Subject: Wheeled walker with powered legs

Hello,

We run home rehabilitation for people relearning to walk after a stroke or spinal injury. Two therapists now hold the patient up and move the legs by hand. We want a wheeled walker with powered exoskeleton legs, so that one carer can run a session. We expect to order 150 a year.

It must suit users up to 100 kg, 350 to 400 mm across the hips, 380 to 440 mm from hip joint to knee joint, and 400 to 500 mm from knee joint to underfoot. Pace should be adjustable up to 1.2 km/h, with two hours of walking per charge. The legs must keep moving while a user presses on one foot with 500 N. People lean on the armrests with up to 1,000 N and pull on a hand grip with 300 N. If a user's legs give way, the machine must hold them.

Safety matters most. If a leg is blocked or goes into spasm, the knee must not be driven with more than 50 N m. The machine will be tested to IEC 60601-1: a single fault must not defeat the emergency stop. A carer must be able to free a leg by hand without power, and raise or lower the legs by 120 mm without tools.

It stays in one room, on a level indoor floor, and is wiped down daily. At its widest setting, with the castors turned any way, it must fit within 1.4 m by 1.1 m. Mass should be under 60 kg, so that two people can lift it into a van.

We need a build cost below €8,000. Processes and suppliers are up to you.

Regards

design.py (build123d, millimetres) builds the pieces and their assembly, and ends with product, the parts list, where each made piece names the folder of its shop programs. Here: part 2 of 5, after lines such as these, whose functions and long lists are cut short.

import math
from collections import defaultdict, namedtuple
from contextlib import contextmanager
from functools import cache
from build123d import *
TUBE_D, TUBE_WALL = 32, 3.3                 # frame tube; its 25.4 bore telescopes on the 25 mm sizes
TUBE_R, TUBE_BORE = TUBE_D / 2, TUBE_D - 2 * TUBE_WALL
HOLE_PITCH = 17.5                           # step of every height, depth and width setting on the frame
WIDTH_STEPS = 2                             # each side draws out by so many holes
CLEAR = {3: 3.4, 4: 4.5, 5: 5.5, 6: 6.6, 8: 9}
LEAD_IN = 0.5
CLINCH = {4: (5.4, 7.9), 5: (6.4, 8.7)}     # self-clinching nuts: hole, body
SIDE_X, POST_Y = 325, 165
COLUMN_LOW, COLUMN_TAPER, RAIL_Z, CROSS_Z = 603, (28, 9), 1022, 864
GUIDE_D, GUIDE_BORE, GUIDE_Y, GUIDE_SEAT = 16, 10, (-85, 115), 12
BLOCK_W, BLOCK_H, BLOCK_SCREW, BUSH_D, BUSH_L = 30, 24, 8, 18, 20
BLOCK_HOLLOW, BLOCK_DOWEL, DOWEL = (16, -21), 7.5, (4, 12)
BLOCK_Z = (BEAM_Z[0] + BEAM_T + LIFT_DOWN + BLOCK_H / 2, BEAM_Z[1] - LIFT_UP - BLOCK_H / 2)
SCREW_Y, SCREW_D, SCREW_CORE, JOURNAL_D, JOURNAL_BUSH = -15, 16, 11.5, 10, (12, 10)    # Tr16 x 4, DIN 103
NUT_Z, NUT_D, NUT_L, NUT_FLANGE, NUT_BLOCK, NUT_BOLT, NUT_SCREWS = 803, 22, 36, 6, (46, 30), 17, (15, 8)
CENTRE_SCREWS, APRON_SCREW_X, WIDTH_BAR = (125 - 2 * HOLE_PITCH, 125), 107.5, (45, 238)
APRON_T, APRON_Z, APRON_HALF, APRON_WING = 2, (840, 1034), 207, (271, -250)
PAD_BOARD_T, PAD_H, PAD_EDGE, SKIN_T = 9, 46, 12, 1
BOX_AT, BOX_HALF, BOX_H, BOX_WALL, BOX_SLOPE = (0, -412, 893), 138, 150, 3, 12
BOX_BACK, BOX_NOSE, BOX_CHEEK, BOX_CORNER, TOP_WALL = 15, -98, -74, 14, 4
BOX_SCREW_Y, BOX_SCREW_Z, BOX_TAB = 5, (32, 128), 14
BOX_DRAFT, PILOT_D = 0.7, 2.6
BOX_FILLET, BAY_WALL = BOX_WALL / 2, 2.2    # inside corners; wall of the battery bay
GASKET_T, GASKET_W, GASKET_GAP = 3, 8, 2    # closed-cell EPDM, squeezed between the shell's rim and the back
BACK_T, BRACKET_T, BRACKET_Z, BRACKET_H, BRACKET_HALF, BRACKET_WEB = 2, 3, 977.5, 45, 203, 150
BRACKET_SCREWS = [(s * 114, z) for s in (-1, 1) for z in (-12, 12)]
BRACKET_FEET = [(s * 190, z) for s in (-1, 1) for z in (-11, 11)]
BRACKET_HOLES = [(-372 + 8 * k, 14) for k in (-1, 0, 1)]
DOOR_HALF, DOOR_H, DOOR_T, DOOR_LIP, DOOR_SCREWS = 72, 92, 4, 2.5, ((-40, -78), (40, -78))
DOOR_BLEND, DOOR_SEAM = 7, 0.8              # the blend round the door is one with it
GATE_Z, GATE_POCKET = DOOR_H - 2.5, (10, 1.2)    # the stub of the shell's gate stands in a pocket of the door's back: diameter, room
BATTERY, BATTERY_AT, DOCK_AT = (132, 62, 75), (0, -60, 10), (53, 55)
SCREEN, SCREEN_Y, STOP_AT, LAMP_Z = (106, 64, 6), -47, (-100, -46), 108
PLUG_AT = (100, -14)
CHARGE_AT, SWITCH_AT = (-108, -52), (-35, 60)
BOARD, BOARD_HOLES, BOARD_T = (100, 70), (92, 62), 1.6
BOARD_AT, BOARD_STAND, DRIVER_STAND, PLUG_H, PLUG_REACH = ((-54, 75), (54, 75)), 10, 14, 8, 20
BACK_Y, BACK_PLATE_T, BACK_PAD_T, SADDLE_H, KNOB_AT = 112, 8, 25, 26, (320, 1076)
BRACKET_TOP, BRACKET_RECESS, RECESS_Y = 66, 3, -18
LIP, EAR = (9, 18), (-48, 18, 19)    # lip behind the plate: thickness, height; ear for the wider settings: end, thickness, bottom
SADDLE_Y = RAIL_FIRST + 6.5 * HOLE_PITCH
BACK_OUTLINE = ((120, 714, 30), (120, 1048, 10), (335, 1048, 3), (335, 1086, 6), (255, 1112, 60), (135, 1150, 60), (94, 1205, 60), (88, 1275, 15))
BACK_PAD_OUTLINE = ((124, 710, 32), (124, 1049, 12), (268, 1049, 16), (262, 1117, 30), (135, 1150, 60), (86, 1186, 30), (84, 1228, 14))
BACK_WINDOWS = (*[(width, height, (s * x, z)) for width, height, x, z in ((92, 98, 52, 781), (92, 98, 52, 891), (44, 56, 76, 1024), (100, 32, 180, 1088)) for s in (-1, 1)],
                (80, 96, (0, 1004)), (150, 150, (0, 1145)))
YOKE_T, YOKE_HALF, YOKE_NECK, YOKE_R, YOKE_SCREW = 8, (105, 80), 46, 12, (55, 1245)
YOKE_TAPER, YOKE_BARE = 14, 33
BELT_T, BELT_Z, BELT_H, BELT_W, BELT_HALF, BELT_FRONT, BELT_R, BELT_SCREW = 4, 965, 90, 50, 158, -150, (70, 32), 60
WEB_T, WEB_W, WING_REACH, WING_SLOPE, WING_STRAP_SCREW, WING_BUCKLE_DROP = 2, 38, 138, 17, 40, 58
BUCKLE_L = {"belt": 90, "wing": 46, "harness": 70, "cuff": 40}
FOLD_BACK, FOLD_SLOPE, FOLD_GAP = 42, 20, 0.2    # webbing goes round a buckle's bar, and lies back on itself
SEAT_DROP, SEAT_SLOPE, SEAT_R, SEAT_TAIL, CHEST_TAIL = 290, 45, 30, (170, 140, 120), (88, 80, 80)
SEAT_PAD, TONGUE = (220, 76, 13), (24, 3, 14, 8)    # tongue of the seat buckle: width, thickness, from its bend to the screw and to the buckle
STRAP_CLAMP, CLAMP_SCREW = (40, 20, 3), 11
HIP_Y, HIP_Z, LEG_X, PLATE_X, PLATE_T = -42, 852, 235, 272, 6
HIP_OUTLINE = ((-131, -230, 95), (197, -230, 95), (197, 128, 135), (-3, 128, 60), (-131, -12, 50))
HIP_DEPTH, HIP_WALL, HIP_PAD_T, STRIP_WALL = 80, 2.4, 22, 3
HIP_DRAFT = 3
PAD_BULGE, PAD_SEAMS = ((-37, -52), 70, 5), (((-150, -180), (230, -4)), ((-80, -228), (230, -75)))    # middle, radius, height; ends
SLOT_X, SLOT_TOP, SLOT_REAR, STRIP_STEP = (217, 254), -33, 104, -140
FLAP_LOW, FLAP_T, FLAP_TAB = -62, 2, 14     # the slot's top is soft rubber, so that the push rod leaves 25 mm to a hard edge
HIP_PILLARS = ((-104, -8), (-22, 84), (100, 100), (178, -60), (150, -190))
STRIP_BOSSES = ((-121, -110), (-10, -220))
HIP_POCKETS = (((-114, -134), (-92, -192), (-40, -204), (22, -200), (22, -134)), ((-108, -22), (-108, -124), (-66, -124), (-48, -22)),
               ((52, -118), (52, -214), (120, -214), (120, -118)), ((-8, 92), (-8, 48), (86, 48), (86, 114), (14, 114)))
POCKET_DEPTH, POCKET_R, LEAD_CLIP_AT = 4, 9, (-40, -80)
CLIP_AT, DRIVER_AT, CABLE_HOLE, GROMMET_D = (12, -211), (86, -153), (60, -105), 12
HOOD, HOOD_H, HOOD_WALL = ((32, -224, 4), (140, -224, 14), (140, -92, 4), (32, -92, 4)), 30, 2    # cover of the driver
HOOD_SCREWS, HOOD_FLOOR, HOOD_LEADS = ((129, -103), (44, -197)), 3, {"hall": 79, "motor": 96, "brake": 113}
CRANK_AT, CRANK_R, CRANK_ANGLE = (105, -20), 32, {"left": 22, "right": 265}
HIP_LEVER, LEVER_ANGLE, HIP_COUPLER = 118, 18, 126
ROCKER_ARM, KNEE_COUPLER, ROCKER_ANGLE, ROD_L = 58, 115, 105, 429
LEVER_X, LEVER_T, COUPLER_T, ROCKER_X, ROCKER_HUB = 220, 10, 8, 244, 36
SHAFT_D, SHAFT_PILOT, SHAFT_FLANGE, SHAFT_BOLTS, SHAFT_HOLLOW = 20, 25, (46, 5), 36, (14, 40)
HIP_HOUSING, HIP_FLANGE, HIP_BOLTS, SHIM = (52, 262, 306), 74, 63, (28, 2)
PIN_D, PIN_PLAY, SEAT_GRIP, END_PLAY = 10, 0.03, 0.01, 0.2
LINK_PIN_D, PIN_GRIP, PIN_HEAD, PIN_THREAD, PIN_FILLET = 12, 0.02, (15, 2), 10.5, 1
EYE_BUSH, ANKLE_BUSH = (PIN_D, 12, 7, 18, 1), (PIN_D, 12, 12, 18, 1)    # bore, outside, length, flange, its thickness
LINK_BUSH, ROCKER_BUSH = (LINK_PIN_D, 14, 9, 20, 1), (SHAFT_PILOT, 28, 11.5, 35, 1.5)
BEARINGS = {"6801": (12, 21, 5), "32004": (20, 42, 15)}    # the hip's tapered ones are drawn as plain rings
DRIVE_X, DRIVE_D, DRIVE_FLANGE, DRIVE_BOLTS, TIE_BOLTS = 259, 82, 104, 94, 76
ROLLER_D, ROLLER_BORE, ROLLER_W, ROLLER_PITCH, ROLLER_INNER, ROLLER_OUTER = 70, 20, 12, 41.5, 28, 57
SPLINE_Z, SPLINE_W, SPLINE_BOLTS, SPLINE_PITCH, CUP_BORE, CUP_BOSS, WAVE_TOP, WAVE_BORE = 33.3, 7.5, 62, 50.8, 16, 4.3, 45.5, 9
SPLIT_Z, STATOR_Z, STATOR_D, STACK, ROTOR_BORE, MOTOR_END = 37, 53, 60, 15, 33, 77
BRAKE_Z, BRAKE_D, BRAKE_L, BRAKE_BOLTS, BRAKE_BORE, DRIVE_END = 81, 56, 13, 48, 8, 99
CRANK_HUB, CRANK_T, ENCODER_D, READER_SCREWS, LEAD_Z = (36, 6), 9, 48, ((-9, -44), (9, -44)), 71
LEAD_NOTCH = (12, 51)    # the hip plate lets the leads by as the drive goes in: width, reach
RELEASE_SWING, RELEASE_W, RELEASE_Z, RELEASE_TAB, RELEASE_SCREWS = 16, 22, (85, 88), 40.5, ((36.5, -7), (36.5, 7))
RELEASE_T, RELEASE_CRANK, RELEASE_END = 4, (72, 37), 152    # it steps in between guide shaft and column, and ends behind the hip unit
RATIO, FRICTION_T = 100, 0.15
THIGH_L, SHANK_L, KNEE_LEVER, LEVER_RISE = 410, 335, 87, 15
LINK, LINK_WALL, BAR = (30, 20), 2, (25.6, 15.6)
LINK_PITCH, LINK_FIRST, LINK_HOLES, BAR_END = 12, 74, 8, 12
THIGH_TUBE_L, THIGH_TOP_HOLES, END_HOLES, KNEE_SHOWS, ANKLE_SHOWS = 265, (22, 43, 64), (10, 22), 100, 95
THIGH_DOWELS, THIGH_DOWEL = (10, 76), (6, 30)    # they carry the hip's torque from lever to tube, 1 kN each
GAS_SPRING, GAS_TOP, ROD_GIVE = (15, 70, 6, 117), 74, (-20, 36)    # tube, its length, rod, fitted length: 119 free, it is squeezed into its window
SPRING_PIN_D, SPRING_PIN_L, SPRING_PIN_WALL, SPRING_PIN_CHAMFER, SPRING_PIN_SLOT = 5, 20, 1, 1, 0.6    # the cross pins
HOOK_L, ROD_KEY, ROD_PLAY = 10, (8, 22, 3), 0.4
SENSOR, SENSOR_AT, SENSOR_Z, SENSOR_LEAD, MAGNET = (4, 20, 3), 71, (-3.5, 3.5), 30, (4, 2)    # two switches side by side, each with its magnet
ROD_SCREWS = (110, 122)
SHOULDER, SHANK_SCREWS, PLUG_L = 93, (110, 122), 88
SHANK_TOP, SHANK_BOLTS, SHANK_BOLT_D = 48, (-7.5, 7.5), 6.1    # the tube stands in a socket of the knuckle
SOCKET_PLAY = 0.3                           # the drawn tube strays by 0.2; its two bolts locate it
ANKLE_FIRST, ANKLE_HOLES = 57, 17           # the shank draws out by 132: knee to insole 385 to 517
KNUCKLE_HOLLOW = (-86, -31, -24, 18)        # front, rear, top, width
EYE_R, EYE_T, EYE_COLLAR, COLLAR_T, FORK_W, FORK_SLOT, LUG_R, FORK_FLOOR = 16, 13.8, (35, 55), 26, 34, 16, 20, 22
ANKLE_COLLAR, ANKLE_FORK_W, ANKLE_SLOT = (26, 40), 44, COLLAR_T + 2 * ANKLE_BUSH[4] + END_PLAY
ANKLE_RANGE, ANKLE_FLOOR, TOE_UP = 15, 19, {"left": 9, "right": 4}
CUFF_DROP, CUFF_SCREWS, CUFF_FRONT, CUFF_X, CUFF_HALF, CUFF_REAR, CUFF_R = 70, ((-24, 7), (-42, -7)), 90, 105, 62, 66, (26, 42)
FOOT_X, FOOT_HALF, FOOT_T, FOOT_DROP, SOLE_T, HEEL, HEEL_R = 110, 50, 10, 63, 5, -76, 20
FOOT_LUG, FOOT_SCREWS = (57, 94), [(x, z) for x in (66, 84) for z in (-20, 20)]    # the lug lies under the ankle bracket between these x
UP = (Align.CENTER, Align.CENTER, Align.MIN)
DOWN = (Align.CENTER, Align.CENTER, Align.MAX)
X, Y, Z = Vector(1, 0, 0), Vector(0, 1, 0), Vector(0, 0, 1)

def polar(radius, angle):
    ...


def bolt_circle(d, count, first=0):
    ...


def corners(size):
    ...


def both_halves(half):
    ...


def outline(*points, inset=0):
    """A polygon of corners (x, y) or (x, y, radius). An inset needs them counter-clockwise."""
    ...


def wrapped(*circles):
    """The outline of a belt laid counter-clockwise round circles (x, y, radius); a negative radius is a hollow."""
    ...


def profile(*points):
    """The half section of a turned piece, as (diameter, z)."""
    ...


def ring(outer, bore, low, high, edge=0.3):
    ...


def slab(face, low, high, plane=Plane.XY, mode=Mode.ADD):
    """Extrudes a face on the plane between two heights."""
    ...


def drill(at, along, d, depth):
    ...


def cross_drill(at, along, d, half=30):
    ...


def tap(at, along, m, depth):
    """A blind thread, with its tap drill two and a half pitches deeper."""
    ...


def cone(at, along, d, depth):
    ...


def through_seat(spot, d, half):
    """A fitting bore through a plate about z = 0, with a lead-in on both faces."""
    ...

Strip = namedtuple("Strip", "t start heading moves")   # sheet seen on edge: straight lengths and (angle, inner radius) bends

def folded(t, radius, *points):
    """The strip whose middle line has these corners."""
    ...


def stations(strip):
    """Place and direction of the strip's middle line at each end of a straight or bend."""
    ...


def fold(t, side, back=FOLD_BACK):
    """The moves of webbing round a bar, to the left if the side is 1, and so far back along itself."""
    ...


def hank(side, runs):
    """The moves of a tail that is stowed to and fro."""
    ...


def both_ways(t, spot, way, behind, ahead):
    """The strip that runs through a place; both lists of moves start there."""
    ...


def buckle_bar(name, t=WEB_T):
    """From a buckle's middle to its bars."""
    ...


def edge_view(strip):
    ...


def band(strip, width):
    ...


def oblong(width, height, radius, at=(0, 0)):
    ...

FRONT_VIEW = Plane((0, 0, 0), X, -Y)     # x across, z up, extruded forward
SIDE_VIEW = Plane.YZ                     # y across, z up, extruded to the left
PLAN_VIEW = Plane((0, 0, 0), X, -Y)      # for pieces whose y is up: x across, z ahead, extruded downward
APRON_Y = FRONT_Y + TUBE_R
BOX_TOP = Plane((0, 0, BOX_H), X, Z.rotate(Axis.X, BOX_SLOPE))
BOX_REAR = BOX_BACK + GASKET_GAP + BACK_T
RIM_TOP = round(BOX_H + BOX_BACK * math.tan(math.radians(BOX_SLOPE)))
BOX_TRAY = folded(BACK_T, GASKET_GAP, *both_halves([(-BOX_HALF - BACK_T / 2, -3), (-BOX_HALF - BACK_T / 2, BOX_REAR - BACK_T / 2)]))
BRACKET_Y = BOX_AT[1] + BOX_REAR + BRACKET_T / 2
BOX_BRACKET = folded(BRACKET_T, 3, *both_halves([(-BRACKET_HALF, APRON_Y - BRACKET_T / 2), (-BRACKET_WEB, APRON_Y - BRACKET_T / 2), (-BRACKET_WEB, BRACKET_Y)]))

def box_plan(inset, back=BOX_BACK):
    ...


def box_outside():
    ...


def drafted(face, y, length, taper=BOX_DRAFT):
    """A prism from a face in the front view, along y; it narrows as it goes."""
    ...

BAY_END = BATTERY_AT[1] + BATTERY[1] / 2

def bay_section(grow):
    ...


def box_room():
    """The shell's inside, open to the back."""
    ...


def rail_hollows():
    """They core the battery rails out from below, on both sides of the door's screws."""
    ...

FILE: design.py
def box_body():
    """The shell before it is hollowed."""
    with BuildPart() as shell:
        add(box_outside())
        with BuildPart(mode=Mode.SUBTRACT) as bay:    # battery bay, with two rails
            add(drafted(bay_section(0), BOX_NOSE, BAY_END - BOX_NOSE))
            fillet(bay.edges().group_by(Axis.Y)[-1], BOX_FILLET)
            for x, _ in DOOR_SCREWS:
                add(drafted(oblong(8, 2 * BATTERY_AT[2], 1, (x, 0)), BAY_END, BOX_NOSE - BAY_END), mode=Mode.SUBTRACT)
        drill((DOCK_AT[0], BAY_END - 1, DOCK_AT[1]), Y, 16.2, 5)
        slab(fascia_outline(0.3), -2, 1, BOX_TOP, Mode.SUBTRACT)
        slab(oblong(SCREEN[0] + 4, SCREEN[1] + 4, 6.5, (0, SCREEN_Y)), -TOP_WALL - 1, 0, BOX_TOP, Mode.SUBTRACT)
        drill(BOX_TOP.from_local_coords(STOP_AT), -BOX_TOP.z_dir, 16.2, TOP_WALL + 1)
        slab(oblong(5, 18, 2.4, (0, LAMP_Z)), -BOX_NOSE - 8, 1 - BOX_NOSE, FRONT_VIEW, Mode.SUBTRACT)
        drill((*CHARGE_AT, -1), Z, 8.2, 6)
        for x, y in DOOR_SCREWS:
            drill((x, y, 0), Z, PILOT_D, BATTERY_AT[2])
        add(rail_hollows(), mode=Mode.SUBTRACT)
        slab(oblong(13, 19.3, 0, SWITCH_AT), -BOX_HALF - 1, 5 - BOX_HALF, SIDE_VIEW, Mode.SUBTRACT)
        for s in (-1, 1):
            drill((s * PLUG_AT[0], PLUG_AT[1], -1), Z, 16.2, 6)
            wall = SIDE_VIEW.offset(s * BOX_HALF)
            slab(outline((-58, 121), (-6, 6), (-6, 132)), -0.8, 0.8, wall, Mode.SUBTRACT)    # sunk side panel with its vents
            for k in range(5):
                slab(Pos(0, 5 * k) * outline((-42, 92), (-16, 97), (-16, 99.4), (-42, 94.4)), -5, 5, wall, Mode.SUBTRACT)
            for z in (34, 58):
                cross_drill((s * BOX_HALF, -52, z), X, 2.5, 5)
            for z in BOX_SCREW_Z:
                cross_drill((s * BOX_HALF, BOX_SCREW_Y, z), X, 4, 5)    # for M3 heat-set inserts
    return shell.part


def make_box_shell():
    with BuildPart() as shell:
        add(box_body())
        add(box_room(), mode=Mode.SUBTRACT)
    return shell.part


def fascia_outline(play):
    return outline(*both_halves([(126, -4, 8), (126, -70, 10), (60, -90, 150)])[::-1], inset=-play)


def make_box_fascia():
    with BuildPart() as fascia:
        slab(fascia_outline(0), -2, 0)
        slab(oblong(SCREEN[0] - 6, SCREEN[1] - 6, 2, (0, SCREEN_Y)), -2, 0, mode=Mode.SUBTRACT)
        cross_drill(STOP_AT, Z, 22)
    return fascia.part


def door_outline(grow):
    return oblong(2 * (DOOR_HALF + grow), DOOR_H + 40 + 2 * grow, 16 + grow, (0, DOOR_H / 2 - 20))


def make_battery_door():
    _, deep, high = BATTERY
    with BuildPart() as door:
        slab(box_plan(-DOOR_T, -60), -DOOR_LIP, DOOR_H + DOOR_BLEND)
        slab(door_outline(DOOR_BLEND), 70, 120, FRONT_VIEW, Mode.INTERSECT)
        front = door.faces().filter_by(GeomType.CYLINDER).sort_by(SortBy.AREA)[-1]
        chamfer(front.edges().sort_by(Axis.Z)[1:], DOOR_BLEND - 1.5, DOOR_T - 1.4, reference=front)
        with BuildPart(mode=Mode.SUBTRACT):
            slab(door_outline(0), 70, 120, FRONT_VIEW)
            slab(door_outline(-DOOR_SEAM), 70, 120, FRONT_VIEW, Mode.SUBTRACT)
            slab(box_plan(DOOR_SEAM - DOOR_T), -DOOR_H, 2 * DOOR_H, mode=Mode.SUBTRACT)
        slab(box_plan(-0.2), 0, 2 * DOOR_H, mode=Mode.SUBTRACT)
        for s in (-1, 1):    # ribs that hold the battery
            slab(oblong(3, high - 0.4, 0, (s * 25, BATTERY_AT[2] + high / 2 + 0.3)), deep / 2 - BATTERY_AT[1], 2 - BOX_NOSE, FRONT_VIEW)
        drill((0, BOX_NOSE, GATE_Z), -Y, *GATE_POCKET)
        for x, y in DOOR_SCREWS:
            cross_drill((x, y, 0), Z, 3.9, 5)
        for k in range(4):    # vents
            cross_drill((4.5 * (k - 1.5), BOX_NOSE - DOOR_T / 2, 6), Y, 2.5, DOOR_T)
    return door.part


def make_box_back():
    with BuildPart() as back:
        slab(edge_view(BOX_TRAY), -4, RIM_TOP + 1)
        with BuildPart(mode=Mode.SUBTRACT):    # beyond a narrow lip, the flanges reach over the shell only as tabs
            slab(oblong(13, 3 * BOX_H, 0, (0, BOX_H / 2)), -2 * BOX_HALF, 2 * BOX_HALF, SIDE_VIEW)
            for z in BOX_SCREW_Z:
                slab(oblong(30, BOX_TAB, 0, (0, z)), -2 * BOX_HALF, 2 * BOX_HALF, SIDE_VIEW, Mode.SUBTRACT)
        for z in BOX_SCREW_Z:
            cross_drill((0, BOX_SCREW_Y, z), X, CLEAR[3], 2 * BOX_HALF)
        for x, z in BRACKET_SCREWS:
            drill((x, BOX_REAR, BRACKET_Z - BOX_AT[2] + z), -Y, CLINCH[4][0], BACK_T)
        for x, z in BOARD_AT:
            for hole in corners(BOARD_HOLES):
                drill((x + hole.X, BOX_REAR, z + hole.Y), -Y, 4.2, BACK_T)    # for M3 clinch standoffs
    return back.part


def make_box_gasket():
    """x across, y up, z forward from the back."""
    with BuildPart() as gasket:
        for inset, mode in ((0, Mode.ADD), (GASKET_W, Mode.SUBTRACT)):
            slab(oblong(2 * (BOX_HALF - 1 - inset), RIM_TOP - 2 * inset, 3, (0, RIM_TOP / 2)), 0, GASKET_T, mode=mode)
    return gasket.part


def make_box_bracket():
    with BuildPart() as bracket:
        band(BOX_BRACKET, BRACKET_H)
        for x, z in BRACKET_SCREWS:
            cross_drill((x, BRACKET_Y, z), Y, CLEAR[4], 5)
        for x, z in BRACKET_FEET:
            cross_drill((x, APRON_Y, z), Y, CLEAR[5], 5)
        for y, z in BRACKET_HOLES:
            cross_drill((0, y, z), X, CLEAR[3], BRACKET_HALF)
    return bracket.part


def circuit_board():
    with BuildPart() as board:
        slab(oblong(*BOARD, 0), 0, BOARD_T)
        for hole in corners(BOARD_HOLES):
            cross_drill(hole, Z, 3.2)
    return board.part


def make_power_board():
    return circuit_board()


def make_control_board():
    return circuit_board()


def make_driver_board():
    return circuit_board()


# ---------------------------------------------------------------- back and harness

BACK_REAR = BACK_Y + BACK_PLATE_T
YOKE_BEND, YOKE_CHEST = 172, 245
YOKE_WEB = Strip(WEB_T, (BACK_REAR + WEB_T / 2, YOKE_SCREW[1] - 20), 90,
                 [58, (YOKE_BEND, YOKE_R), YOKE_CHEST + YOKE_TAPER, (90 - YOKE_BEND, 20), FOLD_BACK, *fold(WEB_T, 1)])
YOKE, YOKE_FACING = (Strip(t, Vector(YOKE_WEB.start) + Vector(WEB_T / 2 + under + t / 2, YOKE_BARE), 90, [YOKE_WEB.moves[0] - YOKE_BARE, (YOKE_BEND, YOKE_R + WEB_T + under), YOKE_CHEST])
                     for t, under in ((YOKE_T, 0), (SKIN_T, YOKE_T)))
TAIL_END = stations(YOKE_WEB)[5][0]
# The yoke only keeps the trunk upright: its chest straps end on the belt
CHEST_BUCKLE, BELT_INSIDE = TAIL_END - X * buckle_bar("harness"), BELT_FRONT + (BELT_T + WEB_T) / 2
CHEST_RUN = folded(WEB_T, 10, CHEST_BUCKLE - X * buckle_bar("harness"), (BELT_INSIDE, TAIL_END.Y), (BELT_INSIDE, BELT_Z - BELT_W / 2))
CHEST_STRAP = both_ways(*CHEST_RUN[:3], [*fold(WEB_T, -1, 20), (90, 4), CHEST_TAIL[0], *hank(-1, CHEST_TAIL[1:])], CHEST_RUN.moves)
BELT_END = buckle_bar("belt", BELT_T)
BELT_SIDE = [BELT_HALF - BELT_R[0] - BELT_END, (90, BELT_R[0] - BELT_T / 2), BACK_REAR + BELT_T / 2 - BELT_FRONT - sum(BELT_R), (90, BELT_R[1] - BELT_T / 2)]
BELT = both_ways(BELT_T, (BELT_END, BELT_FRONT), 0, fold(BELT_T, 1, BELT_SIDE[0]),
                 [*BELT_SIDE, 2 * (BELT_HALF - BELT_R[1]), *BELT_SIDE[::-1], *fold(BELT_T, -1, BELT_SIDE[0]), (-90, BELT_R[0] + BELT_T / 2 + FOLD_GAP), 40])
# From each wing a seat strap goes down the back, under the seat and up to the front rail: both its ends hang on the frame
WING_STRAP_AT = Vector(APRON_SCREW_X, RAIL_Z) + polar(WING_REACH, 90 - WING_SLOPE)
SEAT_PLANE = Plane((WING_STRAP_AT.X, 0, WING_STRAP_AT.Y), Y, X.rotate(Axis.Y, WING_SLOPE))    # x backward, y up the strap
LOOP_Y = BACK_Y - BACK_PAD_T - 1 - WEB_T / 2    # its buckle keeps it off the pad
WING_STRAP = Strip(WEB_T, (BACK_REAR + WEB_T / 2, -WING_STRAP_SCREW - 20), 90,
                   [WING_STRAP_SCREW + 20, (180, (BACK_REAR - LOOP_Y - WEB_T / 2) / 2), WING_BUCKLE_DROP - buckle_bar("wing"), *fold(WEB_T, -1)])
TONGUE_BEND = Vector(APRON_Y + APRON_T + TONGUE[1] / 2, -WING_REACH - TONGUE[2])
SEAT_BUCKLE = Plane(TONGUE_BEND + polar(TONGUE[3] + BUCKLE_L["harness"] / 2, -SEAT_SLOPE) - polar(WEB_T, 90 - SEAT_SLOPE), -polar(1, -SEAT_SLOPE), polar(1, 90 - SEAT_SLOPE))
SEAT_END = SEAT_BUCKLE.from_local_coords((-buckle_bar("harness"), 0, -WEB_T / 2))
SEAT_FRONT = SEAT_END.X + (SEAT_END.Y + SEAT_DROP) / math.tan(math.radians(SEAT_SLOPE))
SEAT_RUN = folded(WEB_T, SEAT_R, (LOOP_Y, -WING_BUCKLE_DROP - buckle_bar("wing")), (LOOP_Y, -SEAT_DROP), (SEAT_FRONT, -SEAT_DROP), SEAT_END)
SEAT_STRAP = both_ways(*SEAT_RUN[:3], [*fold(WEB_T, 1, SEAT_TAIL[0]), *hank(-1, SEAT_TAIL[1:])], [*SEAT_RUN.moves, *fold(WEB_T, -1)])
# Middle of each strap clamp, and the way that it lies
CLAMPS = {"yoke": (Vector(YOKE_SCREW), 0), "belt": (Vector(BELT_SCREW, BELT_Z), 90), "wing": (WING_STRAP_AT + polar(WING_STRAP_SCREW, -90 - WING_SLOPE), -WING_SLOPE)}


GROOVE_Y = (BACK_Y - SADDLE_Y, BACK_Y - SADDLE_Y + BACK_PLATE_T + 0.2)
BRACKET_SIDE = outline((-38, -12), (30, -12), (30, SADDLE_H), (17, SADDLE_H + 3, 10), (GROOVE_Y[1] + LIP[0], SADDLE_H + LIP[1], 8), (-8, BRACKET_TOP, 8), (-38, BRACKET_TOP, 5))


@cache
def make_back_bracket_left():
    """Origin on the rail's axis, between its two screws. The back plate stands in its groove, which takes the pitching moment off the knob."""
    half, (face, rear), top, (ear_end, ear_t, ear_low) = TUBE_R + 5, GROOVE_Y, BRACKET_TOP, EAR
    with BuildPart() as bracket:
        slab(BRACKET_SIDE, -half, half, SIDE_VIEW)
        slab(outline((face - ear_t, ear_low), (rear + LIP[0], ear_low), (rear + LIP[0], top), (face - ear_t, top)), ear_end, -half, SIDE_VIEW)
        slab(oblong(2 * half - 12 - 2 * ear_end, 60, 4.5, (ear_end, SADDLE_H + LIP[1] + 30)), -40, -face, FRONT_VIEW, Mode.SUBTRACT)
        slab(oblong(2 * half - 12 - 2 * ear_end, rear - face, 4.09, (ear_end, (face + rear) / 2)), SADDLE_H, top, mode=Mode.SUBTRACT)
        slab(oblong(60, 80, 7, (RECESS_Y - 30, SADDLE_H + 44)), BRACKET_RECESS, half, SIDE_VIEW, Mode.SUBTRACT)
        slab(oblong(TUBE_D + 0.2, 2 * TUBE_D, TUBE_R + 0.1, (0, -TUBE_R)), -50, 50, FRONT_VIEW, Mode.SUBTRACT)
        for s in (-1, 1):
            cross_drill((0, s * HOLE_PITCH / 2, 0), X, CLEAR[5])
        for k in range(WIDTH_STEPS + 1):
            tap((KNOB_AT[0] - SIDE_X - k * HOLE_PITCH, face, KNOB_AT[1] - RAIL_Z), -Y, 6, 14)
    return bracket.part


def make_back_bracket_right():
    return mirror(make_back_bracket_left(), Plane.YZ)


def make_back_plate():
    """x across, y up, z forward from its front face."""
    with BuildPart() as plate:
        slab(outline(*both_halves(BACK_OUTLINE)), -BACK_PLATE_T, 0)
        for width, height, middle in BACK_WINDOWS:
            slab(oblong(width, height, 15, middle), -BACK_PLATE_T, 0, mode=Mode.SUBTRACT)
        for s in (-1, 1):
            cross_drill((s * KNOB_AT[0], KNOB_AT[1], 0), Z, CLEAR[6])
            for spot in [middle + polar(k * CLAMP_SCREW, way) for middle, way in CLAMPS.values() for k in (-1, 1)]:
                cross_drill((s * spot.X, spot.Y, 0), Z, 5)
    return plate.part


def back_cushion(inset, low):
    with BuildPart() as pad:
        slab(outline(*both_halves(BACK_PAD_OUTLINE), inset=inset), low, BACK_PAD_T - inset)
        fillet(pad.edges().group_by(Axis.Z)[-1], 10 - inset)
        slab(oblong(164 - 2 * inset, 80 - 2 * inset, 14 - inset, (0, BACK_OUTLINE[-1][1] - 40)), low, 8 - inset)    # thin behind the neck
    return pad.part


def upholstery(cushion):
    """The cover over a pad; its hem is left off."""
    with BuildPart() as cover:
        add(cushion(0, 0))
        add(cushion(SKIN_T, 0), mode=Mode.SUBTRACT)
    return cover.part


def make_back_pad():
    return back_cushion(SKIN_T, 0)


def make_back_pad_cover():
    return upholstery(back_cushion)


def yoke_layer(strip):
    """x backward, y up, z across."""
    brow, way = stations(strip)[2]
    chest = Plane(brow, Z, Z.cross(polar(1, way)))    # x across, y down the chest straps
    top, low = YOKE_HALF[1], YOKE_HALF[0]
    tail = [(YOKE_NECK + WEB_W, YOKE_CHEST + YOKE_TAPER), (YOKE_NECK + WEB_W, 2 * YOKE_CHEST)]
    with BuildPart() as layer:
        band(strip, 2 * low)
        slab(outline(*both_halves([(top, -80), (top, 20), (low, YOKE_CHEST), *tail])), -100, 100, chest, Mode.INTERSECT)
        slab(oblong(2 * YOKE_NECK, 800, 36, (0, 412)), -strip.t, strip.t, chest, Mode.SUBTRACT)
    return layer.part


def make_yoke_webbing():
    with BuildPart() as webbing:
        add(yoke_layer(YOKE_WEB))
        slab(oblong(200, 100, 0, (TAIL_END.X, TAIL_END.Y)), -YOKE_NECK, YOKE_NECK, mode=Mode.SUBTRACT)
        for s in (-1, 1):
            for k in (-1, 1):
                drill((BACK_REAR, YOKE_SCREW[1], s * YOKE_SCREW[0] + k * CLAMP_SCREW), X, CLEAR[5], WEB_T)
    return webbing.part


def make_yoke_padding():
    return yoke_layer(YOKE)


def make_yoke_facing():
    return yoke_layer(YOKE_FACING)


def make_waist_belt():
    with BuildPart() as belt:
        band(BELT, BELT_H)
        slab(outline(*[(y, s * z) for s, run in ((-1, 1), (1, -1)) for y, z in ((-200, BELT_W / 2), (-40, BELT_W / 2), (60, BELT_H / 2), (200, BELT_H / 2))[::run]]), -200, 200, SIDE_VIEW, Mode.INTERSECT)
        for s in (-1, 1):
            for k in (-1, 1):
                drill((s * BELT_SCREW, BACK_REAR, k * CLAMP_SCREW), Y, CLEAR[5], BELT_T)
    return belt.part


def make_wing_strap():
    with BuildPart() as strap:
        band(WING_STRAP, WEB_W)
        for k in (-1, 1):
            drill((BACK_REAR, -WING_STRAP_SCREW, k * CLAMP_SCREW), X, CLEAR[5], WEB_T)
    return strap.part


def make_seat_strap():
    with BuildPart() as strap:
        band(SEAT_STRAP, WEB_W)
    return strap.part


def make_chest_strap():
    with BuildPart() as strap:
        band(CHEST_STRAP, WEB_W)
    return strap.part


def seat_cushion(inset, low):
    length, width, thick = SEAT_PAD
    with BuildPart() as pad:
        slab(oblong(length - 2 * inset, width - 2 * inset, 30 - inset), low, thick - inset)
    return pad.part


def make_seat_pad():
    return seat_cushion(SKIN_T, 0)


def make_seat_pad_cover():
    return upholstery(seat_cushion)


def make_strap_clamp():
    with BuildPart() as clamp:
        slab(oblong(*STRAP_CLAMP[:2], 4), 0, STRAP_CLAMP[2])
        for k in (-1, 1):
            cross_drill((k * CLAMP_SCREW, 0), Z, CLEAR[5])
    return clamp.part


# ---------------------------------------------------------------- hip unit: x backward, y up, z outward, origin on the hip axis

def hip_spot(y, z):
    return Vector(y - HIP_Y, z - HIP_Z)


BLOCK_BOLTS = [*[hip_spot(y + s * BLOCK_SCREW, z) for y in GUIDE_Y for z in BLOCK_Z for s in (-1, 1)],
               *[hip_spot(SCREW_Y, NUT_Z) + spot for spot in corners([2 * n for n in NUT_SCREWS])]]
BLOCK_DOWELS = [hip_spot(y, z + s * BLOCK_DOWEL) for y, z in (*[(y, z) for y in GUIDE_Y for z in BLOCK_Z], (SCREW_Y, NUT_Z)) for s in (-1, 1)]
FLANGE_BOLTS = [*bolt_circle(HIP_BOLTS, 4, 45), *[Vector(CRANK_AT) + spot for spot in bolt_circle(DRIVE_BOLTS, 4, 45)]]
DRIVER_POSTS = [Vector(DRIVER_AT) + spot for spot in corners(BOARD_HOLES)]
PLATE_POCKETS = [outline(*[(x, y, POCKET_R) for x, y in pocket]) for pocket in HIP_POCKETS]


def make_hip_plate():
    with BuildPart() as plate:
        slab(outline(*HIP_OUTLINE), -PLATE_T / 2, PLATE_T / 2)
        cross_drill((0, 0), Z, HIP_HOUSING[0] + 0.05)
        cross_drill(CRANK_AT, Z, DRIVE_D + 0.05)
        slab(oblong(*LEAD_NOTCH, 4, (CRANK_AT[0], CRANK_AT[1] - LEAD_NOTCH[1] / 2)), -PLATE_T / 2, PLATE_T / 2, mode=Mode.SUBTRACT)
        for face in PLATE_POCKETS:
            slab(face, -PLATE_T / 2, POCKET_DEPTH - PLATE_T / 2, mode=Mode.SUBTRACT)
        for spots, d in ((BLOCK_BOLTS + FLANGE_BOLTS, CLEAR[5]), (BLOCK_DOWELS, DOWEL[0] + 0.02), ((*HIP_PILLARS, *STRIP_BOSSES, CLIP_AT, LEAD_CLIP_AT), CLEAR[4]),
                         (DRIVER_POSTS, 4.2), (HOOD_SCREWS, 4), ([CABLE_HOLE], GROMMET_D)):
            for spot in spots:
                cross_drill(spot, Z, d)
    return plate.part

def slot_zone(play=0):
    return oblong(400, 400, 0, (SLOT_REAR - 200 - play, SLOT_TOP - 200 - play))


def hip_form(inset, beyond=0):
    """The cover's outside, or with an inset its inside; "beyond" lengthens it past the rim."""
    lean = math.tan(math.radians(HIP_DRAFT))
    with BuildPart() as form:
        extrude(Plane.XY.offset(beyond) * outline(*HIP_OUTLINE, inset=inset - beyond * lean), inset - HIP_DEPTH - beyond, taper=HIP_DRAFT)
        fillet(form.edges().group_by(Axis.Z)[0], 8 - inset)
    return form.part


@cache
def make_hip_cover_left():
    with BuildPart() as cover:
        add(hip_form(0))
        add(hip_form(HIP_WALL), mode=Mode.SUBTRACT)
        slab(slot_zone(), SLOT_X[0] - PLATE_X, 0, mode=Mode.SUBTRACT)
        for spot in HIP_PILLARS:
            cross_drill((*spot, -HIP_DEPTH), Z, CLEAR[4], 5)
    return cover.part


def make_hip_cover_right():
    return mirror(make_hip_cover_left(), Plane.XY)


@cache
def make_slot_strip_left():
    low = SLOT_X[1] - PLATE_X
    with BuildPart() as strip:
        slab(outline(*HIP_OUTLINE), low, 0)
        slab(outline(*HIP_OUTLINE, inset=STRIP_WALL), low, 0, mode=Mode.SUBTRACT)
        slab(slot_zone(0.4), low, 0, mode=Mode.INTERSECT)
        slab(oblong(2, 200, 0, (HIP_OUTLINE[0][0], STRIP_STEP + 100)), low, 0, mode=Mode.SUBTRACT)
        with Locations(*STRIP_BOSSES):    # bosses for M4 inserts
            Cylinder(8.5, 12, align=DOWN)
        for spot in STRIP_BOSSES:
            drill(spot, -Z, 5, 9)
    return strip.part


def make_slot_strip_right():
    return mirror(make_slot_strip_left(), Plane.XY)


def make_slot_flap():
    """x outward from the slot's inner edge, y up."""
    end = SLOT_X[1] - SLOT_X[0] - 1
    with BuildPart() as flap:
        slab(outline((-FLAP_TAB, FLAP_LOW, 4), (end, FLAP_LOW, 4), (end, SLOT_TOP, 4), (-FLAP_TAB, SLOT_TOP, 4)), -FLAP_T / 2, FLAP_T / 2)
    return flap.part


LEAD_LEVEL = DRIVER_STAND + BOARD_T + PLUG_H
# Where each lead goes through the driver's cover, and the way out
HOOD_HOLES = {**{name: (Vector(x, HOOD[2][1], LEAD_LEVEL), Y) for name, x in HOOD_LEADS.items()}, "bus": (Vector(HOOD[0][0], CLIP_AT[1], LEAD_LEVEL), -X)}


@cache
def make_driver_cover_left():
    top = PLATE_T + HOOD_H
    with BuildPart() as cover:
        slab(outline(*HOOD), PLATE_T, top)
        chamfer(cover.edges().group_by(Axis.Z)[-1], 1)
        slab(outline(*HOOD, inset=HOOD_WALL), PLATE_T, top - HOOD_WALL, mode=Mode.SUBTRACT)
        with Locations(*[(*spot, PLATE_T) for spot in HOOD_SCREWS]):
            Cylinder(6, HOOD_H - 1, align=UP)
        for spot in HOOD_SCREWS:
            drill(spot, Z, CLEAR[4], top)
            drill((*spot, PLATE_T + HOOD_FLOOR), Z, 8.5, HOOD_H)
        for spot, out in HOOD_HOLES.values():
            drill(spot, -out, GROMMET_D, HOOD_WALL + 1)
    return cover.part


def make_driver_cover_right():
    return mirror(make_driver_cover_left(), Plane.XY)


def make_cover_pillar():
    length = HIP_DEPTH - HIP_WALL
    with BuildPart() as pillar:
        revolve(profile((0, 0), (7.4, 0), (8, 0.3), (8, length - 0.3), (7.4, length), (0, length)), Axis.Z)
        tap((0, 0, 0), Z, 4, 10)
        tap((0, 0, length), -Z, 4, 10)
    return pillar.part


def hip_cushion(inset, low):
    (middle, radius, rise), top, piping = PAD_BULGE, HIP_PAD_T - PAD_BULGE[2], 5 - inset
    ball = (radius ** 2 + rise ** 2) / (2 * rise)
    with BuildPart() as pad:
        slab(outline(*HIP_OUTLINE, inset=3.5 + inset), low, piping)
        fillet(pad.edges().group_by(Axis.Z)[-1], 2.5 - inset)
        slab(outline(*HIP_OUTLINE, inset=9.5 + inset), piping, top - inset)
        fillet(pad.edges().group_by(Axis.Z)[-1], 9 - inset)
        fillet(next(f for f in pad.faces().filter_by(Plane.XY) if f.inner_wires()).inner_wires()[0].edges(), 1.8 + inset)
        with BuildPart():    # the bulge over the hip bone
            with Locations((*middle, HIP_PAD_T - ball)):
                Sphere(ball - inset, rotation=(0, 90, 0))
            slab(outline(*HIP_OUTLINE, inset=19), top - 2 * inset - 1, HIP_PAD_T + 1, mode=Mode.INTERSECT)
        for start, end in PAD_SEAMS:
            run = Vector(end) - Vector(start)
            drill(Vector(*start, top + 0.5), run, 5 + 2 * inset, run.length)
    return pad.part


@cache
def make_hip_pad_right():
    return hip_cushion(SKIN_T, 0)


def make_hip_pad_left():
    return mirror(make_hip_pad_right(), Plane.XY)


@cache
def make_hip_pad_cover_right():
    return upholstery(hip_cushion)


def make_hip_pad_cover_left():
    return mirror(make_hip_pad_cover_right(), Plane.XY)


# Hip bearings and linkage

def bearing_seat(size):
    """Diameter and depth of the bore that the outer ring is pressed into."""
    _, d, wide = BEARINGS[size]
    return d - SEAT_GRIP, wide


def make_hip_housing():
    """Origin on the plate's inner face."""
    d, low, high = HIP_HOUSING[0], HIP_HOUSING[1] - PLATE_X, HIP_HOUSING[2] - PLATE_X
    seat_d, wide = bearing_seat("32004")
    with BuildPart() as housing:
        revolve(profile((seat_d + 1, low), (HIP_FLANGE - 1, low), (HIP_FLANGE, low + LEAD_IN), (HIP_FLANGE, 0), (d, 0), (d, high - 1), (d - 2, high), (seat_d + 1, high), (seat_d, high - LEAD_IN),
                        (seat_d, high - wide), (seat_d - 5, high - wide), (seat_d - 5, low + wide), (seat_d, low + wide), (seat_d, low + LEAD_IN)), Axis.Z)
        for spot in bolt_circle(HIP_BOLTS, 4, 45):
            cross_drill(spot, Z, 5, 12)
    return housing.part


LEVER_FACES = (LEVER_X - LEVER_T / 2, LEVER_X + LEVER_T / 2)
JOURNAL_END = HIP_HOUSING[1] - SHIM[1]
HUB_ENDS = (LEVER_FACES[1] + ROCKER_BUSH[4] + END_PLAY / 2, JOURNAL_END - ROCKER_BUSH[4] - END_PLAY / 2)    # the rocker's bushes run between the lever and a shim ring
LINK_W = COUPLER_T + LINK_BUSH[4]    # what a coupler takes of its pin
THIGH_TOP = THIGH_L - KNEE_SHOWS - THIGH_TUBE_L
LEVER_PIN = polar(HIP_LEVER, LEVER_ANGLE - 90)


def make_hip_shaft(stock=0):
    """Origin on the lever's inner face."""
    flange, thick = SHAFT_FLANGE
    journal, shoulder, end = SHAFT_PILOT - PIN_PLAY + stock, JOURNAL_END - LEVER_FACES[0], HIP_HOUSING[2] - LEVER_FACES[0] - 0.3
    with BuildPart() as shaft:
        revolve(profile((0, -thick), (flange - 1, -thick), (flange, LEAD_IN - thick), (flange, 0), (journal, 0), (journal, shoulder - LEAD_IN), (journal - 1, shoulder),
                        (SHAFT_D, shoulder), (SHAFT_D, end - LEAD_IN), (SHAFT_D - 1, end), (0, end)), Axis.Z)
        tap((0, 0, end), -Z, 8, 16)
        drill((0, 0, -thick), Z, *SHAFT_HOLLOW)
        for spot in bolt_circle(SHAFT_BOLTS, 4, 45):
            cross_drill(spot, Z, CLEAR[5], 10)
    return shaft.part


def make_hip_spacer():
    with BuildPart() as sleeve:
        revolve(ring(SHAFT_D + 3.6, SHAFT_D + 0.1, 0, HIP_HOUSING[2] - HIP_HOUSING[1] - 2 * BEARINGS["32004"][2], 0.2), Axis.Z)
    return sleeve.part


def make_thigh_lever():
    low = -THIGH_TOP - THIGH_DOWELS[-1]
    with BuildPart() as lever:
        slab(wrapped((0, 0, 25), (0, low, 11), (LEVER_PIN.X, LEVER_PIN.Y, 13)), -LEVER_T / 2, LEVER_T / 2)
        through_seat((0, 0), SHAFT_PILOT, LEVER_T / 2)
        through_seat(LEVER_PIN, LINK_PIN_D, LEVER_T / 2)
        for spot in bolt_circle(SHAFT_BOLTS, 4, 45):
            cross_drill(spot, Z, 5)
        for s in THIGH_TOP_HOLES:
            cross_drill((0, -THIGH_TOP - s), Z, CLEAR[5])
        for s in THIGH_DOWELS:
            through_seat((0, -THIGH_TOP - s), THIGH_DOWEL[0] - PIN_GRIP, LEVER_T / 2)
    return lever.part


ROCKER_PINS = [polar(ROCKER_ARM, s * ROCKER_ANGLE / 2) for s in (-1, 1)]


def make_knee_rocker():
    """Origin on the inner face of its arms."""
    low, top = (x - ROCKER_X for x in HUB_ENDS)
    first, second = [(spot.X, spot.Y, 12) for spot in ROCKER_PINS]
    with BuildPart() as rocker:
        slab(wrapped((0, 0, ROCKER_HUB / 2 + 1), first, (56, 0, -30), second), 0, top)
        with Locations((0, 0, low)):
            Cylinder(ROCKER_HUB / 2, -low, align=UP)
        through_seat(Z * ((low + top) / 2), ROCKER_BUSH[1], (top - low) / 2)
        for spot in ROCKER_PINS:
            drill(spot + Z * top, -Z, PIN_HEAD[0] + 1, top - LEVER_T)
            through_seat(spot + Z * (LEVER_T / 2), LINK_PIN_D, LEVER_T / 2)
    return rocker.part


def coupler(length):
    """Origin on the crank pin."""
    eye, waist = 13, [(length / 2, s * 208, -200) for s in (-1, 1)]
    with BuildPart() as link:
        slab(wrapped((0, 0, eye), waist[0], (length, 0, eye), waist[1]), -COUPLER_T / 2, COUPLER_T / 2)
        for x in (0, length):
            through_seat((x, 0), LINK_BUSH[1], COUPLER_T / 2)
    return link.part


def make_hip_coupler():
    return coupler(HIP_COUPLER)


def make_knee_coupler():
    return coupler(KNEE_COUPLER)


def link_pin(grip, links, stock):
    """Pressed in up to its head. Origin where it comes out of its seat; a washer on its end keeps the links on."""
    (head, high), run = PIN_HEAD, links * LINK_W + END_PLAY
    tight, free = (LINK_PIN_D + (stock or fit) for fit in (PIN_GRIP, -PIN_PLAY))
    with BuildPart() as pin:
        revolve(profile((0, -grip - high), (head - 0.6, -grip - high), (head, 0.3 - grip - high), (head, -grip), (tight, -grip), (tight, -2 * LEAD_IN), (free, -LEAD_IN),
                        (free, run - LEAD_IN), (free - 1, run), (0, run)), Axis.Z)
        tap((0, 0, run), -Z, 6, PIN_THREAD)
    return pin.part


def make_coupler_pin(stock=0):
    return link_pin(LEVER_T, 1, stock)


def make_rod_pin(stock=0):
    return link_pin(LEVER_T, 2, stock)


# ---------------------------------------------------------------- drive

def make_crank(stock=0):
    """Its pin is one with the web, and is hardened and ground with the fillet at its root."""
    hub, step = CRANK_HUB
    low, top = -step - CRANK_T, ROLLER_W + CUP_BOSS
    pin, end = LINK_PIN_D - PIN_PLAY + stock, low - 2 * LINK_W - END_PLAY
    with BuildPart() as crank:
        slab(wrapped((0, 0, 21), (0, CRANK_R, 13)), low, -step)
        revolve(profile((0, -step), (hub, -step), (hub, -FRICTION_T), (ROLLER_BORE - 0.02, -FRICTION_T), (ROLLER_BORE - 0.02, ROLLER_W - 1), (CUP_BORE - 0.02, ROLLER_W - 1), (CUP_BORE - 0.02, top), (0, top)), Axis.Z)
        revolve(Pos(0, CRANK_R) * profile((0, end), (pin - 1, end), (pin, end + LEAD_IN), (pin, low, PIN_FILLET), (pin + 4, low), (pin + 4, -step), (0, -step)), Axis((0, CRANK_R, 0), Z))
        tap((0, CRANK_R, end), Z, 6, PIN_THREAD)
        for spot in bolt_circle(ROLLER_INNER, 6):
            drill(spot, -Z, CLEAR[3], -low)
            drill(spot + Z * low, Z, 6.2, CRANK_T - 1)
    return crank.part


def make_gear_housing():
    flange = PLATE_X - DRIVE_X
    with BuildPart() as housing:
        revolve(profile((ROLLER_D + 1, 0), (DRIVE_FLANGE - 1, 0), (DRIVE_FLANGE, LEAD_IN), (DRIVE_FLANGE, flange), (DRIVE_D, flange), (DRIVE_D, SPLIT_Z - LEAD_IN), (DRIVE_D - 1, SPLIT_Z),
                        (ROLLER_D + 0.8, SPLIT_Z), (ROLLER_D + 0.02, SPLIT_Z - 0.4), (ROLLER_D + 0.02, SPLINE_Z), (51.6, SPLINE_Z), (51.6, ROLLER_W), (ROLLER_D + 0.02, ROLLER_W), (ROLLER_D + 0.02, LEAD_IN)), Axis.Z)
        for spot in bolt_circle(ROLLER_OUTER, 6):
            tap(spot + Z * ROLLER_W, Z, 3, 7)
        for spot in bolt_circle(SPLINE_BOLTS, 12):
            tap(spot + Z * SPLINE_Z, -Z, 3, 7)
        for spot in bolt_circle(TIE_BOLTS, 4, 45):
            tap(spot + Z * SPLIT_Z, -Z, 3, 10.5)
        for spot in bolt_circle(DRIVE_BOLTS, 4, 45):
            drill(spot, Z, 5, flange)
        for spot in READER_SCREWS:
            tap(spot, Z, 3, 7)
    return housing.part


def make_motor_housing():
    seat_d, wide = bearing_seat("6801")
    wall, floor = WAVE_TOP - 1, STATOR_Z - 1 - wide
    with BuildPart() as housing:
        revolve(profile((ROLLER_D + 0.8, SPLIT_Z), (DRIVE_D - 1, SPLIT_Z), (DRIVE_D - 0.2, SPLIT_Z + 0.4), (DRIVE_D - 0.2, MOTOR_END - 0.4), (DRIVE_D - 1, MOTOR_END),
                        (STATOR_D + 1, MOTOR_END), (STATOR_D + 0.05, MOTOR_END - LEAD_IN), (STATOR_D + 0.05, STATOR_Z), (STATOR_D - 2, STATOR_Z), (STATOR_D - 2, floor + 0.5),
                        (28, floor + 0.5), (28, floor + wide), (seat_d + 0.6, floor + wide), (seat_d, floor + wide - 0.3), (seat_d, floor), (seat_d - 3, floor), (seat_d - 3, floor - 1.2),
                        (24, floor - 1.2), (24, wall), (ROLLER_D + 0.02, wall), (ROLLER_D + 0.02, SPLIT_Z + 0.4)), Axis.Z)
        for spot in bolt_circle(TIE_BOLTS, 4, 45):
            drill(spot, Z, CLEAR[3], MOTOR_END)
        drill((0, 0, LEAD_Z), -Y, 7, DRIVE_D)
    return housing.part


def make_brake_plate():
    _, seat_d, wide = BEARINGS["6801"]
    low = MOTOR_END - wide
    with BuildPart() as plate:
        revolve(profile((seat_d + 0.6, low), (28, low), (28, MOTOR_END - 1), (STATOR_D, MOTOR_END - 1), (STATOR_D, MOTOR_END), (DRIVE_D - 0.2, MOTOR_END), (DRIVE_D - 0.2, BRAKE_Z - 0.4),
                        (DRIVE_D - 1, BRAKE_Z), (seat_d - 3, BRAKE_Z), (seat_d - 3, MOTOR_END), (seat_d, MOTOR_END), (seat_d, low + 0.3)), Axis.Z)
        for spot in bolt_circle(TIE_BOLTS, 4, 45):
            drill(spot, Z, CLEAR[3], BRAKE_Z)
        for spot in bolt_circle(BRAKE_BOLTS, 3, 90):
            drill(spot, Z, 3, BRAKE_Z)
    return plate.part


NOTCH_CORNERS = [Vector(x, s * RELEASE_W / 2).rotate(Axis.Z, s * RELEASE_SWING / 2) for x, s in ((20, -1), (50, -1), (50, 1), (20, 1))]
RELEASE_NOTCH = outline(*[(p.X, p.Y, 6) for p in NOTCH_CORNERS])    # its sides stop the lever
RELEASE_LEVER = folded(RELEASE_T, 1.5 * RELEASE_T, (BRAKE_D / 2, RELEASE_Z[1] + RELEASE_T / 2), (RELEASE_CRANK[0], RELEASE_Z[1] + RELEASE_T / 2), RELEASE_CRANK, (RELEASE_END, RELEASE_CRANK[1]))


def make_brake_cap():
    inner = BRAKE_D + 5
    with BuildPart() as cap:
        revolve(profile((inner, BRAKE_Z), (DRIVE_D - 0.2, BRAKE_Z), (DRIVE_D - 0.2, BRAKE_Z + 2), (inner + 4, BRAKE_Z + 2), (inner + 4, DRIVE_END - 1), (inner + 2, DRIVE_END),
                        (0, DRIVE_END), (0, DRIVE_END - 2), (inner, DRIVE_END - 2)), Axis.Z)
        for spot in bolt_circle(TIE_BOLTS, 4, 45):
            drill(spot, Z, CLEAR[3], DRIVE_END)
        cross_drill((0, 0, BRAKE_Z + 9), Y, 5, DRIVE_D)    # the lead takes the lower hole, on either leg
        slab(RELEASE_NOTCH, BRAKE_Z, RELEASE_Z[1] + 0.5, mode=Mode.SUBTRACT)
    return cap.part


def make_release_lever():
    """x backward from the drive's axis, y along it."""
    with BuildPart() as lever:
        band(RELEASE_LEVER, RELEASE_W)
        fillet(lever.edges().filter_by(Axis.Y).group_by(Axis.X)[-1], 8)
        drill((0, BRAKE_Z, 0), Y, BRAKE_D + 10, BRAKE_L)
        for x, z in RELEASE_SCREWS:
            drill((x, BRAKE_Z, z), Y, CLEAR[3], BRAKE_L)
    return lever.part


WAVE_KEY, BRAKE_KEY = (3, 8, SPLINE_Z + 6.3), (2, 6, BRAKE_Z + 4)    # width, length, middle


def make_rotor_shaft():
    journal, _, wide = BEARINGS["6801"]
    low, front, rear, end = SPLINE_Z + 0.5, STATOR_Z - 1, MOTOR_END - wide, BRAKE_Z + 9
    with BuildPart() as shaft:
        revolve(profile((0, low), (WAVE_BORE - 0.8, low), (WAVE_BORE - 0.02, low + 0.4), (WAVE_BORE - 0.02, WAVE_TOP), (journal - 0.8, WAVE_TOP), (journal, WAVE_TOP + 0.4), (journal, front),
                        (14, front), (14, STATOR_Z), (ROTOR_BORE - 1, STATOR_Z), (ROTOR_BORE - 0.03, STATOR_Z + LEAD_IN), (ROTOR_BORE - 0.03, rear - 2), (ROTOR_BORE + 3, rear - 2), (ROTOR_BORE + 3, rear - 0.8),
                        (14, rear - 0.8), (14, rear), (journal, rear), (journal, MOTOR_END + 1), (journal - 0.8, MOTOR_END + 1.4), (BRAKE_BORE - 0.02, MOTOR_END + 1.4),
                        (BRAKE_BORE - 0.02, end - 0.4), (BRAKE_BORE - 0.8, end), (0, end)), Axis.Z)
        tap((0, 0, low), Z, 3, 8)
        for (width, length, z), d in ((WAVE_KEY, WAVE_BORE), (BRAKE_KEY, BRAKE_BORE)):
            slab(oblong(width, length, width / 2, (0, z)), -d, 0.6 * width - d / 2, FRONT_VIEW, Mode.SUBTRACT)
    return shaft.part


# ---------------------------------------------------------------- leg: x backward, y up, z across

ROD_PIN = polar(KNEE_LEVER, 180 - LEVER_RISE)
SHANK_TUBE_L = SHANK_L - ANKLE_SHOWS - SHANK_TOP
ROD_TOP = ROD_L - KNEE_SHOWS - THIGH_TUBE_L
DOWEL_SEAT = THIGH_DOWEL[0] + 0.02
GAS_END = GAS_TOP + GAS_SPRING[3]
CROSS_PINS, KEY_AT = (GAS_TOP - SPRING_PIN_D / 2, GAS_END + SPRING_PIN_D / 2), sum(ROD_SCREWS) / 2
SUNK_6, SUNK_3 = (13.44, 3.72), 6.72    # heads of ISO 10642 screws


def link_tube(length, holes):
    with BuildPart() as tube:
        slab(oblong(*LINK, 2.5), 0, length, FRONT_VIEW)
        slab(oblong(LINK[0] - 2 * LINK_WALL, LINK[1] - 2 * LINK_WALL, 0.5), 0, length, FRONT_VIEW, Mode.SUBTRACT)
        for s in (*holes, *[length - hole for hole in END_HOLES]):
            cross_drill((0, -s), Z, CLEAR[5])
    return tube.part


def make_thigh_tube():
    with BuildPart() as tube:
        add(link_tube(THIGH_TUBE_L, THIGH_TOP_HOLES))
        for s in THIGH_DOWELS:
            cross_drill((0, -s), Z, DOWEL_SEAT)
    return tube.part


def make_rod_tube():
    with BuildPart() as tube:
        add(link_tube(THIGH_TUBE_L, ()))
        for s in CROSS_PINS:
            cross_drill((0, ROD_TOP - s), Z, SPRING_PIN_D)
        for s in ROD_SCREWS:
            drill((0, ROD_TOP - s), -X, CLEAR[4], LINK[0])
        for across in SENSOR_Z:
            drill((0, ROD_TOP - SENSOR_AT, across), -X, MAGNET[0] + 0.1, LINK[0])
    return tube.part


def make_shank_tube():
    with BuildPart() as tube:
        add(link_tube(SHANK_TUBE_L, [s - SHANK_TOP for s in SHANK_SCREWS]))
        for x in SHANK_BOLTS:
            cross_drill((x, SHANK_TOP - CUFF_DROP), Z, SHANK_BOLT_D)
    return tube.part


def make_thigh_plug():
    with BuildPart() as plug:
        slab(oblong(BAR[0], PLUG_L, 1, (0, -PLUG_L / 2)), -BAR[1] / 2, BAR[1] / 2)
        for s in THIGH_TOP_HOLES:
            cross_drill((0, -s), Z, 5)
        for s in THIGH_DOWELS:
            through_seat((0, -s), DOWEL_SEAT, BAR[1] / 2)
    return plug.part


def link_eye(holes, thick, bush, collar=None, heel=((-EYE_R, -EYE_R, EYE_R), (EYE_R, -EYE_R, EYE_R)), end=None):
    """An eye for two flanged bushes, on a bar that telescopes in the link tube."""
    half, (low, high) = BAR[0] / 2, collar or EYE_COLLAR
    swell = [(half, low - 6, 8), (17, low, 2), (17, high, 2), (half, high + 6, 8)] if collar else []
    neck = [(EYE_R, 6, 12), (half, 18, 12)] if low > 30 else [(EYE_R, low - 5, 10)]
    body = COLLAR_T if collar else max(thick, BAR[1])
    with BuildPart() as eye:
        slab(outline(*both_halves([*neck, *swell[low < 30:], (half, end or holes[-1] + BAR_END, 2)]), *heel), -body / 2, body / 2)
        for s in (-1, 1):
            slab(oblong(80, 100, 0, (0, low - 50)), thick / 2, 20, Plane((0, 0, 0), X * s, Z * s), Mode.SUBTRACT)
            slab(oblong(60, 300, 0, (0, (high if collar else low) + 150)), BAR[1] / 2, 20, Plane((0, 0, 0), X * s, Z * s), Mode.SUBTRACT)
        through_seat((0, 0), bush[1], thick / 2)
        for y in holes:
            cross_drill((0, y), Z, 5)
    return eye.part


KNEE_ROW = [LINK_FIRST + k * LINK_PITCH for k in range(LINK_HOLES)]


def make_knee_eye():
    """The flat of its nose meets the floor of the fork when the knee is straight, however thigh and push rod are set."""
    tip, root = (Vector(-s, -FORK_FLOOR).rotate(Axis.Z, -LEVER_RISE) for s in (22, 4))
    return link_eye(KNEE_ROW, EYE_T, EYE_BUSH, EYE_COLLAR, ((tip.X, tip.Y, 2), (root.X, root.Y, 3), (EYE_R, -13, 14)))


def make_rod_eye():
    return link_eye(KNEE_ROW, EYE_T, EYE_BUSH, EYE_COLLAR)


def make_ankle_eye():
    """The two flats of its heel stop on the floor of the ankle's fork."""
    point = -ANKLE_FLOOR / math.cos(math.radians(ANKLE_RANGE))
    corner = point + EYE_R * math.tan(math.radians(ANKLE_RANGE))
    return link_eye([ANKLE_FIRST + k * LINK_PITCH for k in range(ANKLE_HOLES)], COLLAR_T, ANKLE_BUSH, ANKLE_COLLAR, ((-EYE_R, corner, 2), (0, point, 30), (EYE_R, corner, 2)))


# Grooves in the front of the rod's head, and their depth: the ends of the key's groove end the travel
ROD_GROOVES = [(oblong(ROD_KEY[1] + ROD_GIVE[1] - ROD_GIVE[0], ROD_KEY[0] + ROD_PLAY, (ROD_KEY[0] + ROD_PLAY) / 2, (KEY_AT + sum(ROD_GIVE) / 2, 0)), ROD_KEY[2] + 0.2),
               (oblong(SENSOR_AT + SENSOR[1] / 2 - SENSOR_LEAD, SENSOR_Z[1] - SENSOR_Z[0] + SENSOR[0] + 0.2, SENSOR[0] / 2, ((SENSOR_AT + SENSOR[1] / 2 + SENSOR_LEAD) / 2, 0)), SENSOR[2] + 0.2)]
ROD_WINDOW = oblong(GAS_SPRING[0] + ROD_PLAY, GAS_SPRING[3], 2.2, (0, (GAS_TOP + GAS_END) / 2))
ROD_SLOT, ROD_SLOT_TOP = SPRING_PIN_D + ROD_PLAY, GAS_TOP - SPRING_PIN_D + ROD_GIVE[0] - 1


def make_rod_head():
    """x forward. The gas spring lies in its window, and the tube's cross pins run in the slot."""
    with BuildPart() as head:
        add(link_eye((), 2 * COUPLER_T, LINK_BUSH, end=GAS_END + HOOK_L))
        for face in (ROD_WINDOW, oblong(ROD_SLOT, 200, ROD_SLOT / 2, (0, ROD_SLOT_TOP + 100))):
            slab(face, -COUPLER_T, COUPLER_T, mode=Mode.SUBTRACT)
        for face, depth in ROD_GROOVES:
            slab(face, BAR[0] / 2 - depth, BAR[0] / 2, SIDE_VIEW, Mode.SUBTRACT)
    return head.part


def make_rod_key():
    with BuildPart() as key:
        slab(oblong(*ROD_KEY[:2], ROD_KEY[0] / 2), 0, ROD_KEY[2])
        for s in ROD_SCREWS:
            cross_drill((0, s - KEY_AT), Z, 4)
    return key.part


def pin_hole(spot, width):
    cross_drill(spot, Z, PIN_D, width / 2)
    for s in (-1, 1):
        cone(Vector(spot) + Z * (s * width / 2), -Z * s, SUNK_6[0], (SUNK_6[0] - PIN_D) / 2)


SOCKET, SOCKET_RELIEF = oblong(LINK[0] + SOCKET_PLAY, LINK[1] + SOCKET_PLAY, 7), (corners((LINK[0] - 6, LINK[1] - 6)), 9)    # its corners are drilled out
HOLLOW = oblong(KNUCKLE_HOLLOW[1] - KNUCKLE_HOLLOW[0], KNUCKLE_HOLLOW[3], 8.5, (sum(KNUCKLE_HOLLOW[:2]) / 2, 0))


def make_knee_knuckle():
    with BuildPart() as knuckle:
        slab(wrapped((0, 0, LUG_R), (-41, 0, -LUG_R), (ROD_PIN.X, ROD_PIN.Y, LUG_R), (-44, -22, 62), (-30, 20 - SHOULDER, 20), (21, 3 - SHOULDER, 3)), -FORK_W / 2, FORK_W / 2)
        slab(Rot(0, 0, -LEVER_RISE) * oblong(300, 100, 0, (0, 50 - FORK_FLOOR)), -FORK_SLOT / 2, FORK_SLOT / 2, mode=Mode.SUBTRACT)
        slab(SOCKET, SHANK_TOP, SHOULDER, PLAN_VIEW, Mode.SUBTRACT)
        for spot in SOCKET_RELIEF[0]:
            drill((spot.X, -SHANK_TOP, spot.Y), -Y, SOCKET_RELIEF[1], SHOULDER)
        slab(HOLLOW, -KNUCKLE_HOLLOW[2], SHOULDER, PLAN_VIEW, Mode.SUBTRACT)
        for spot in ((0, 0), ROD_PIN):
            pin_hole(spot, FORK_W)
        for x, y in (*[(x, s * y) for x, y in CUFF_SCREWS for s in (-1, 1)], *[(x, 0) for x in SHANK_BOLTS]):    # arm and anchor are turned over on the right leg
            cross_drill((x, y - CUFF_DROP), Z, 6)
    return knuckle.part


def fork_pin(width, stock):
    """Its screws seat in its chamfers, so that they don't draw the fork shut."""
    edge = 0.4
    half = width / 2 - SUNK_6[1] + edge
    with BuildPart() as pin:
        revolve(ring(PIN_D - PIN_PLAY + stock, 6, -half, half, edge), Axis.Z)
    return pin.part


def make_joint_pin(stock=0):
    return fork_pin(FORK_W, stock)


def make_ankle_pin(stock=0):
    return fork_pin(ANKLE_FORK_W, stock)


ANKLE_BAR = (30, -58, -28)    # half length, bottom, top
REBATE = (FOOT_X + FOOT_LUG[0] - LEG_X, FOOT_X + FOOT_LUG[1] + 0.5 - LEG_X)    # for the footplate's lug
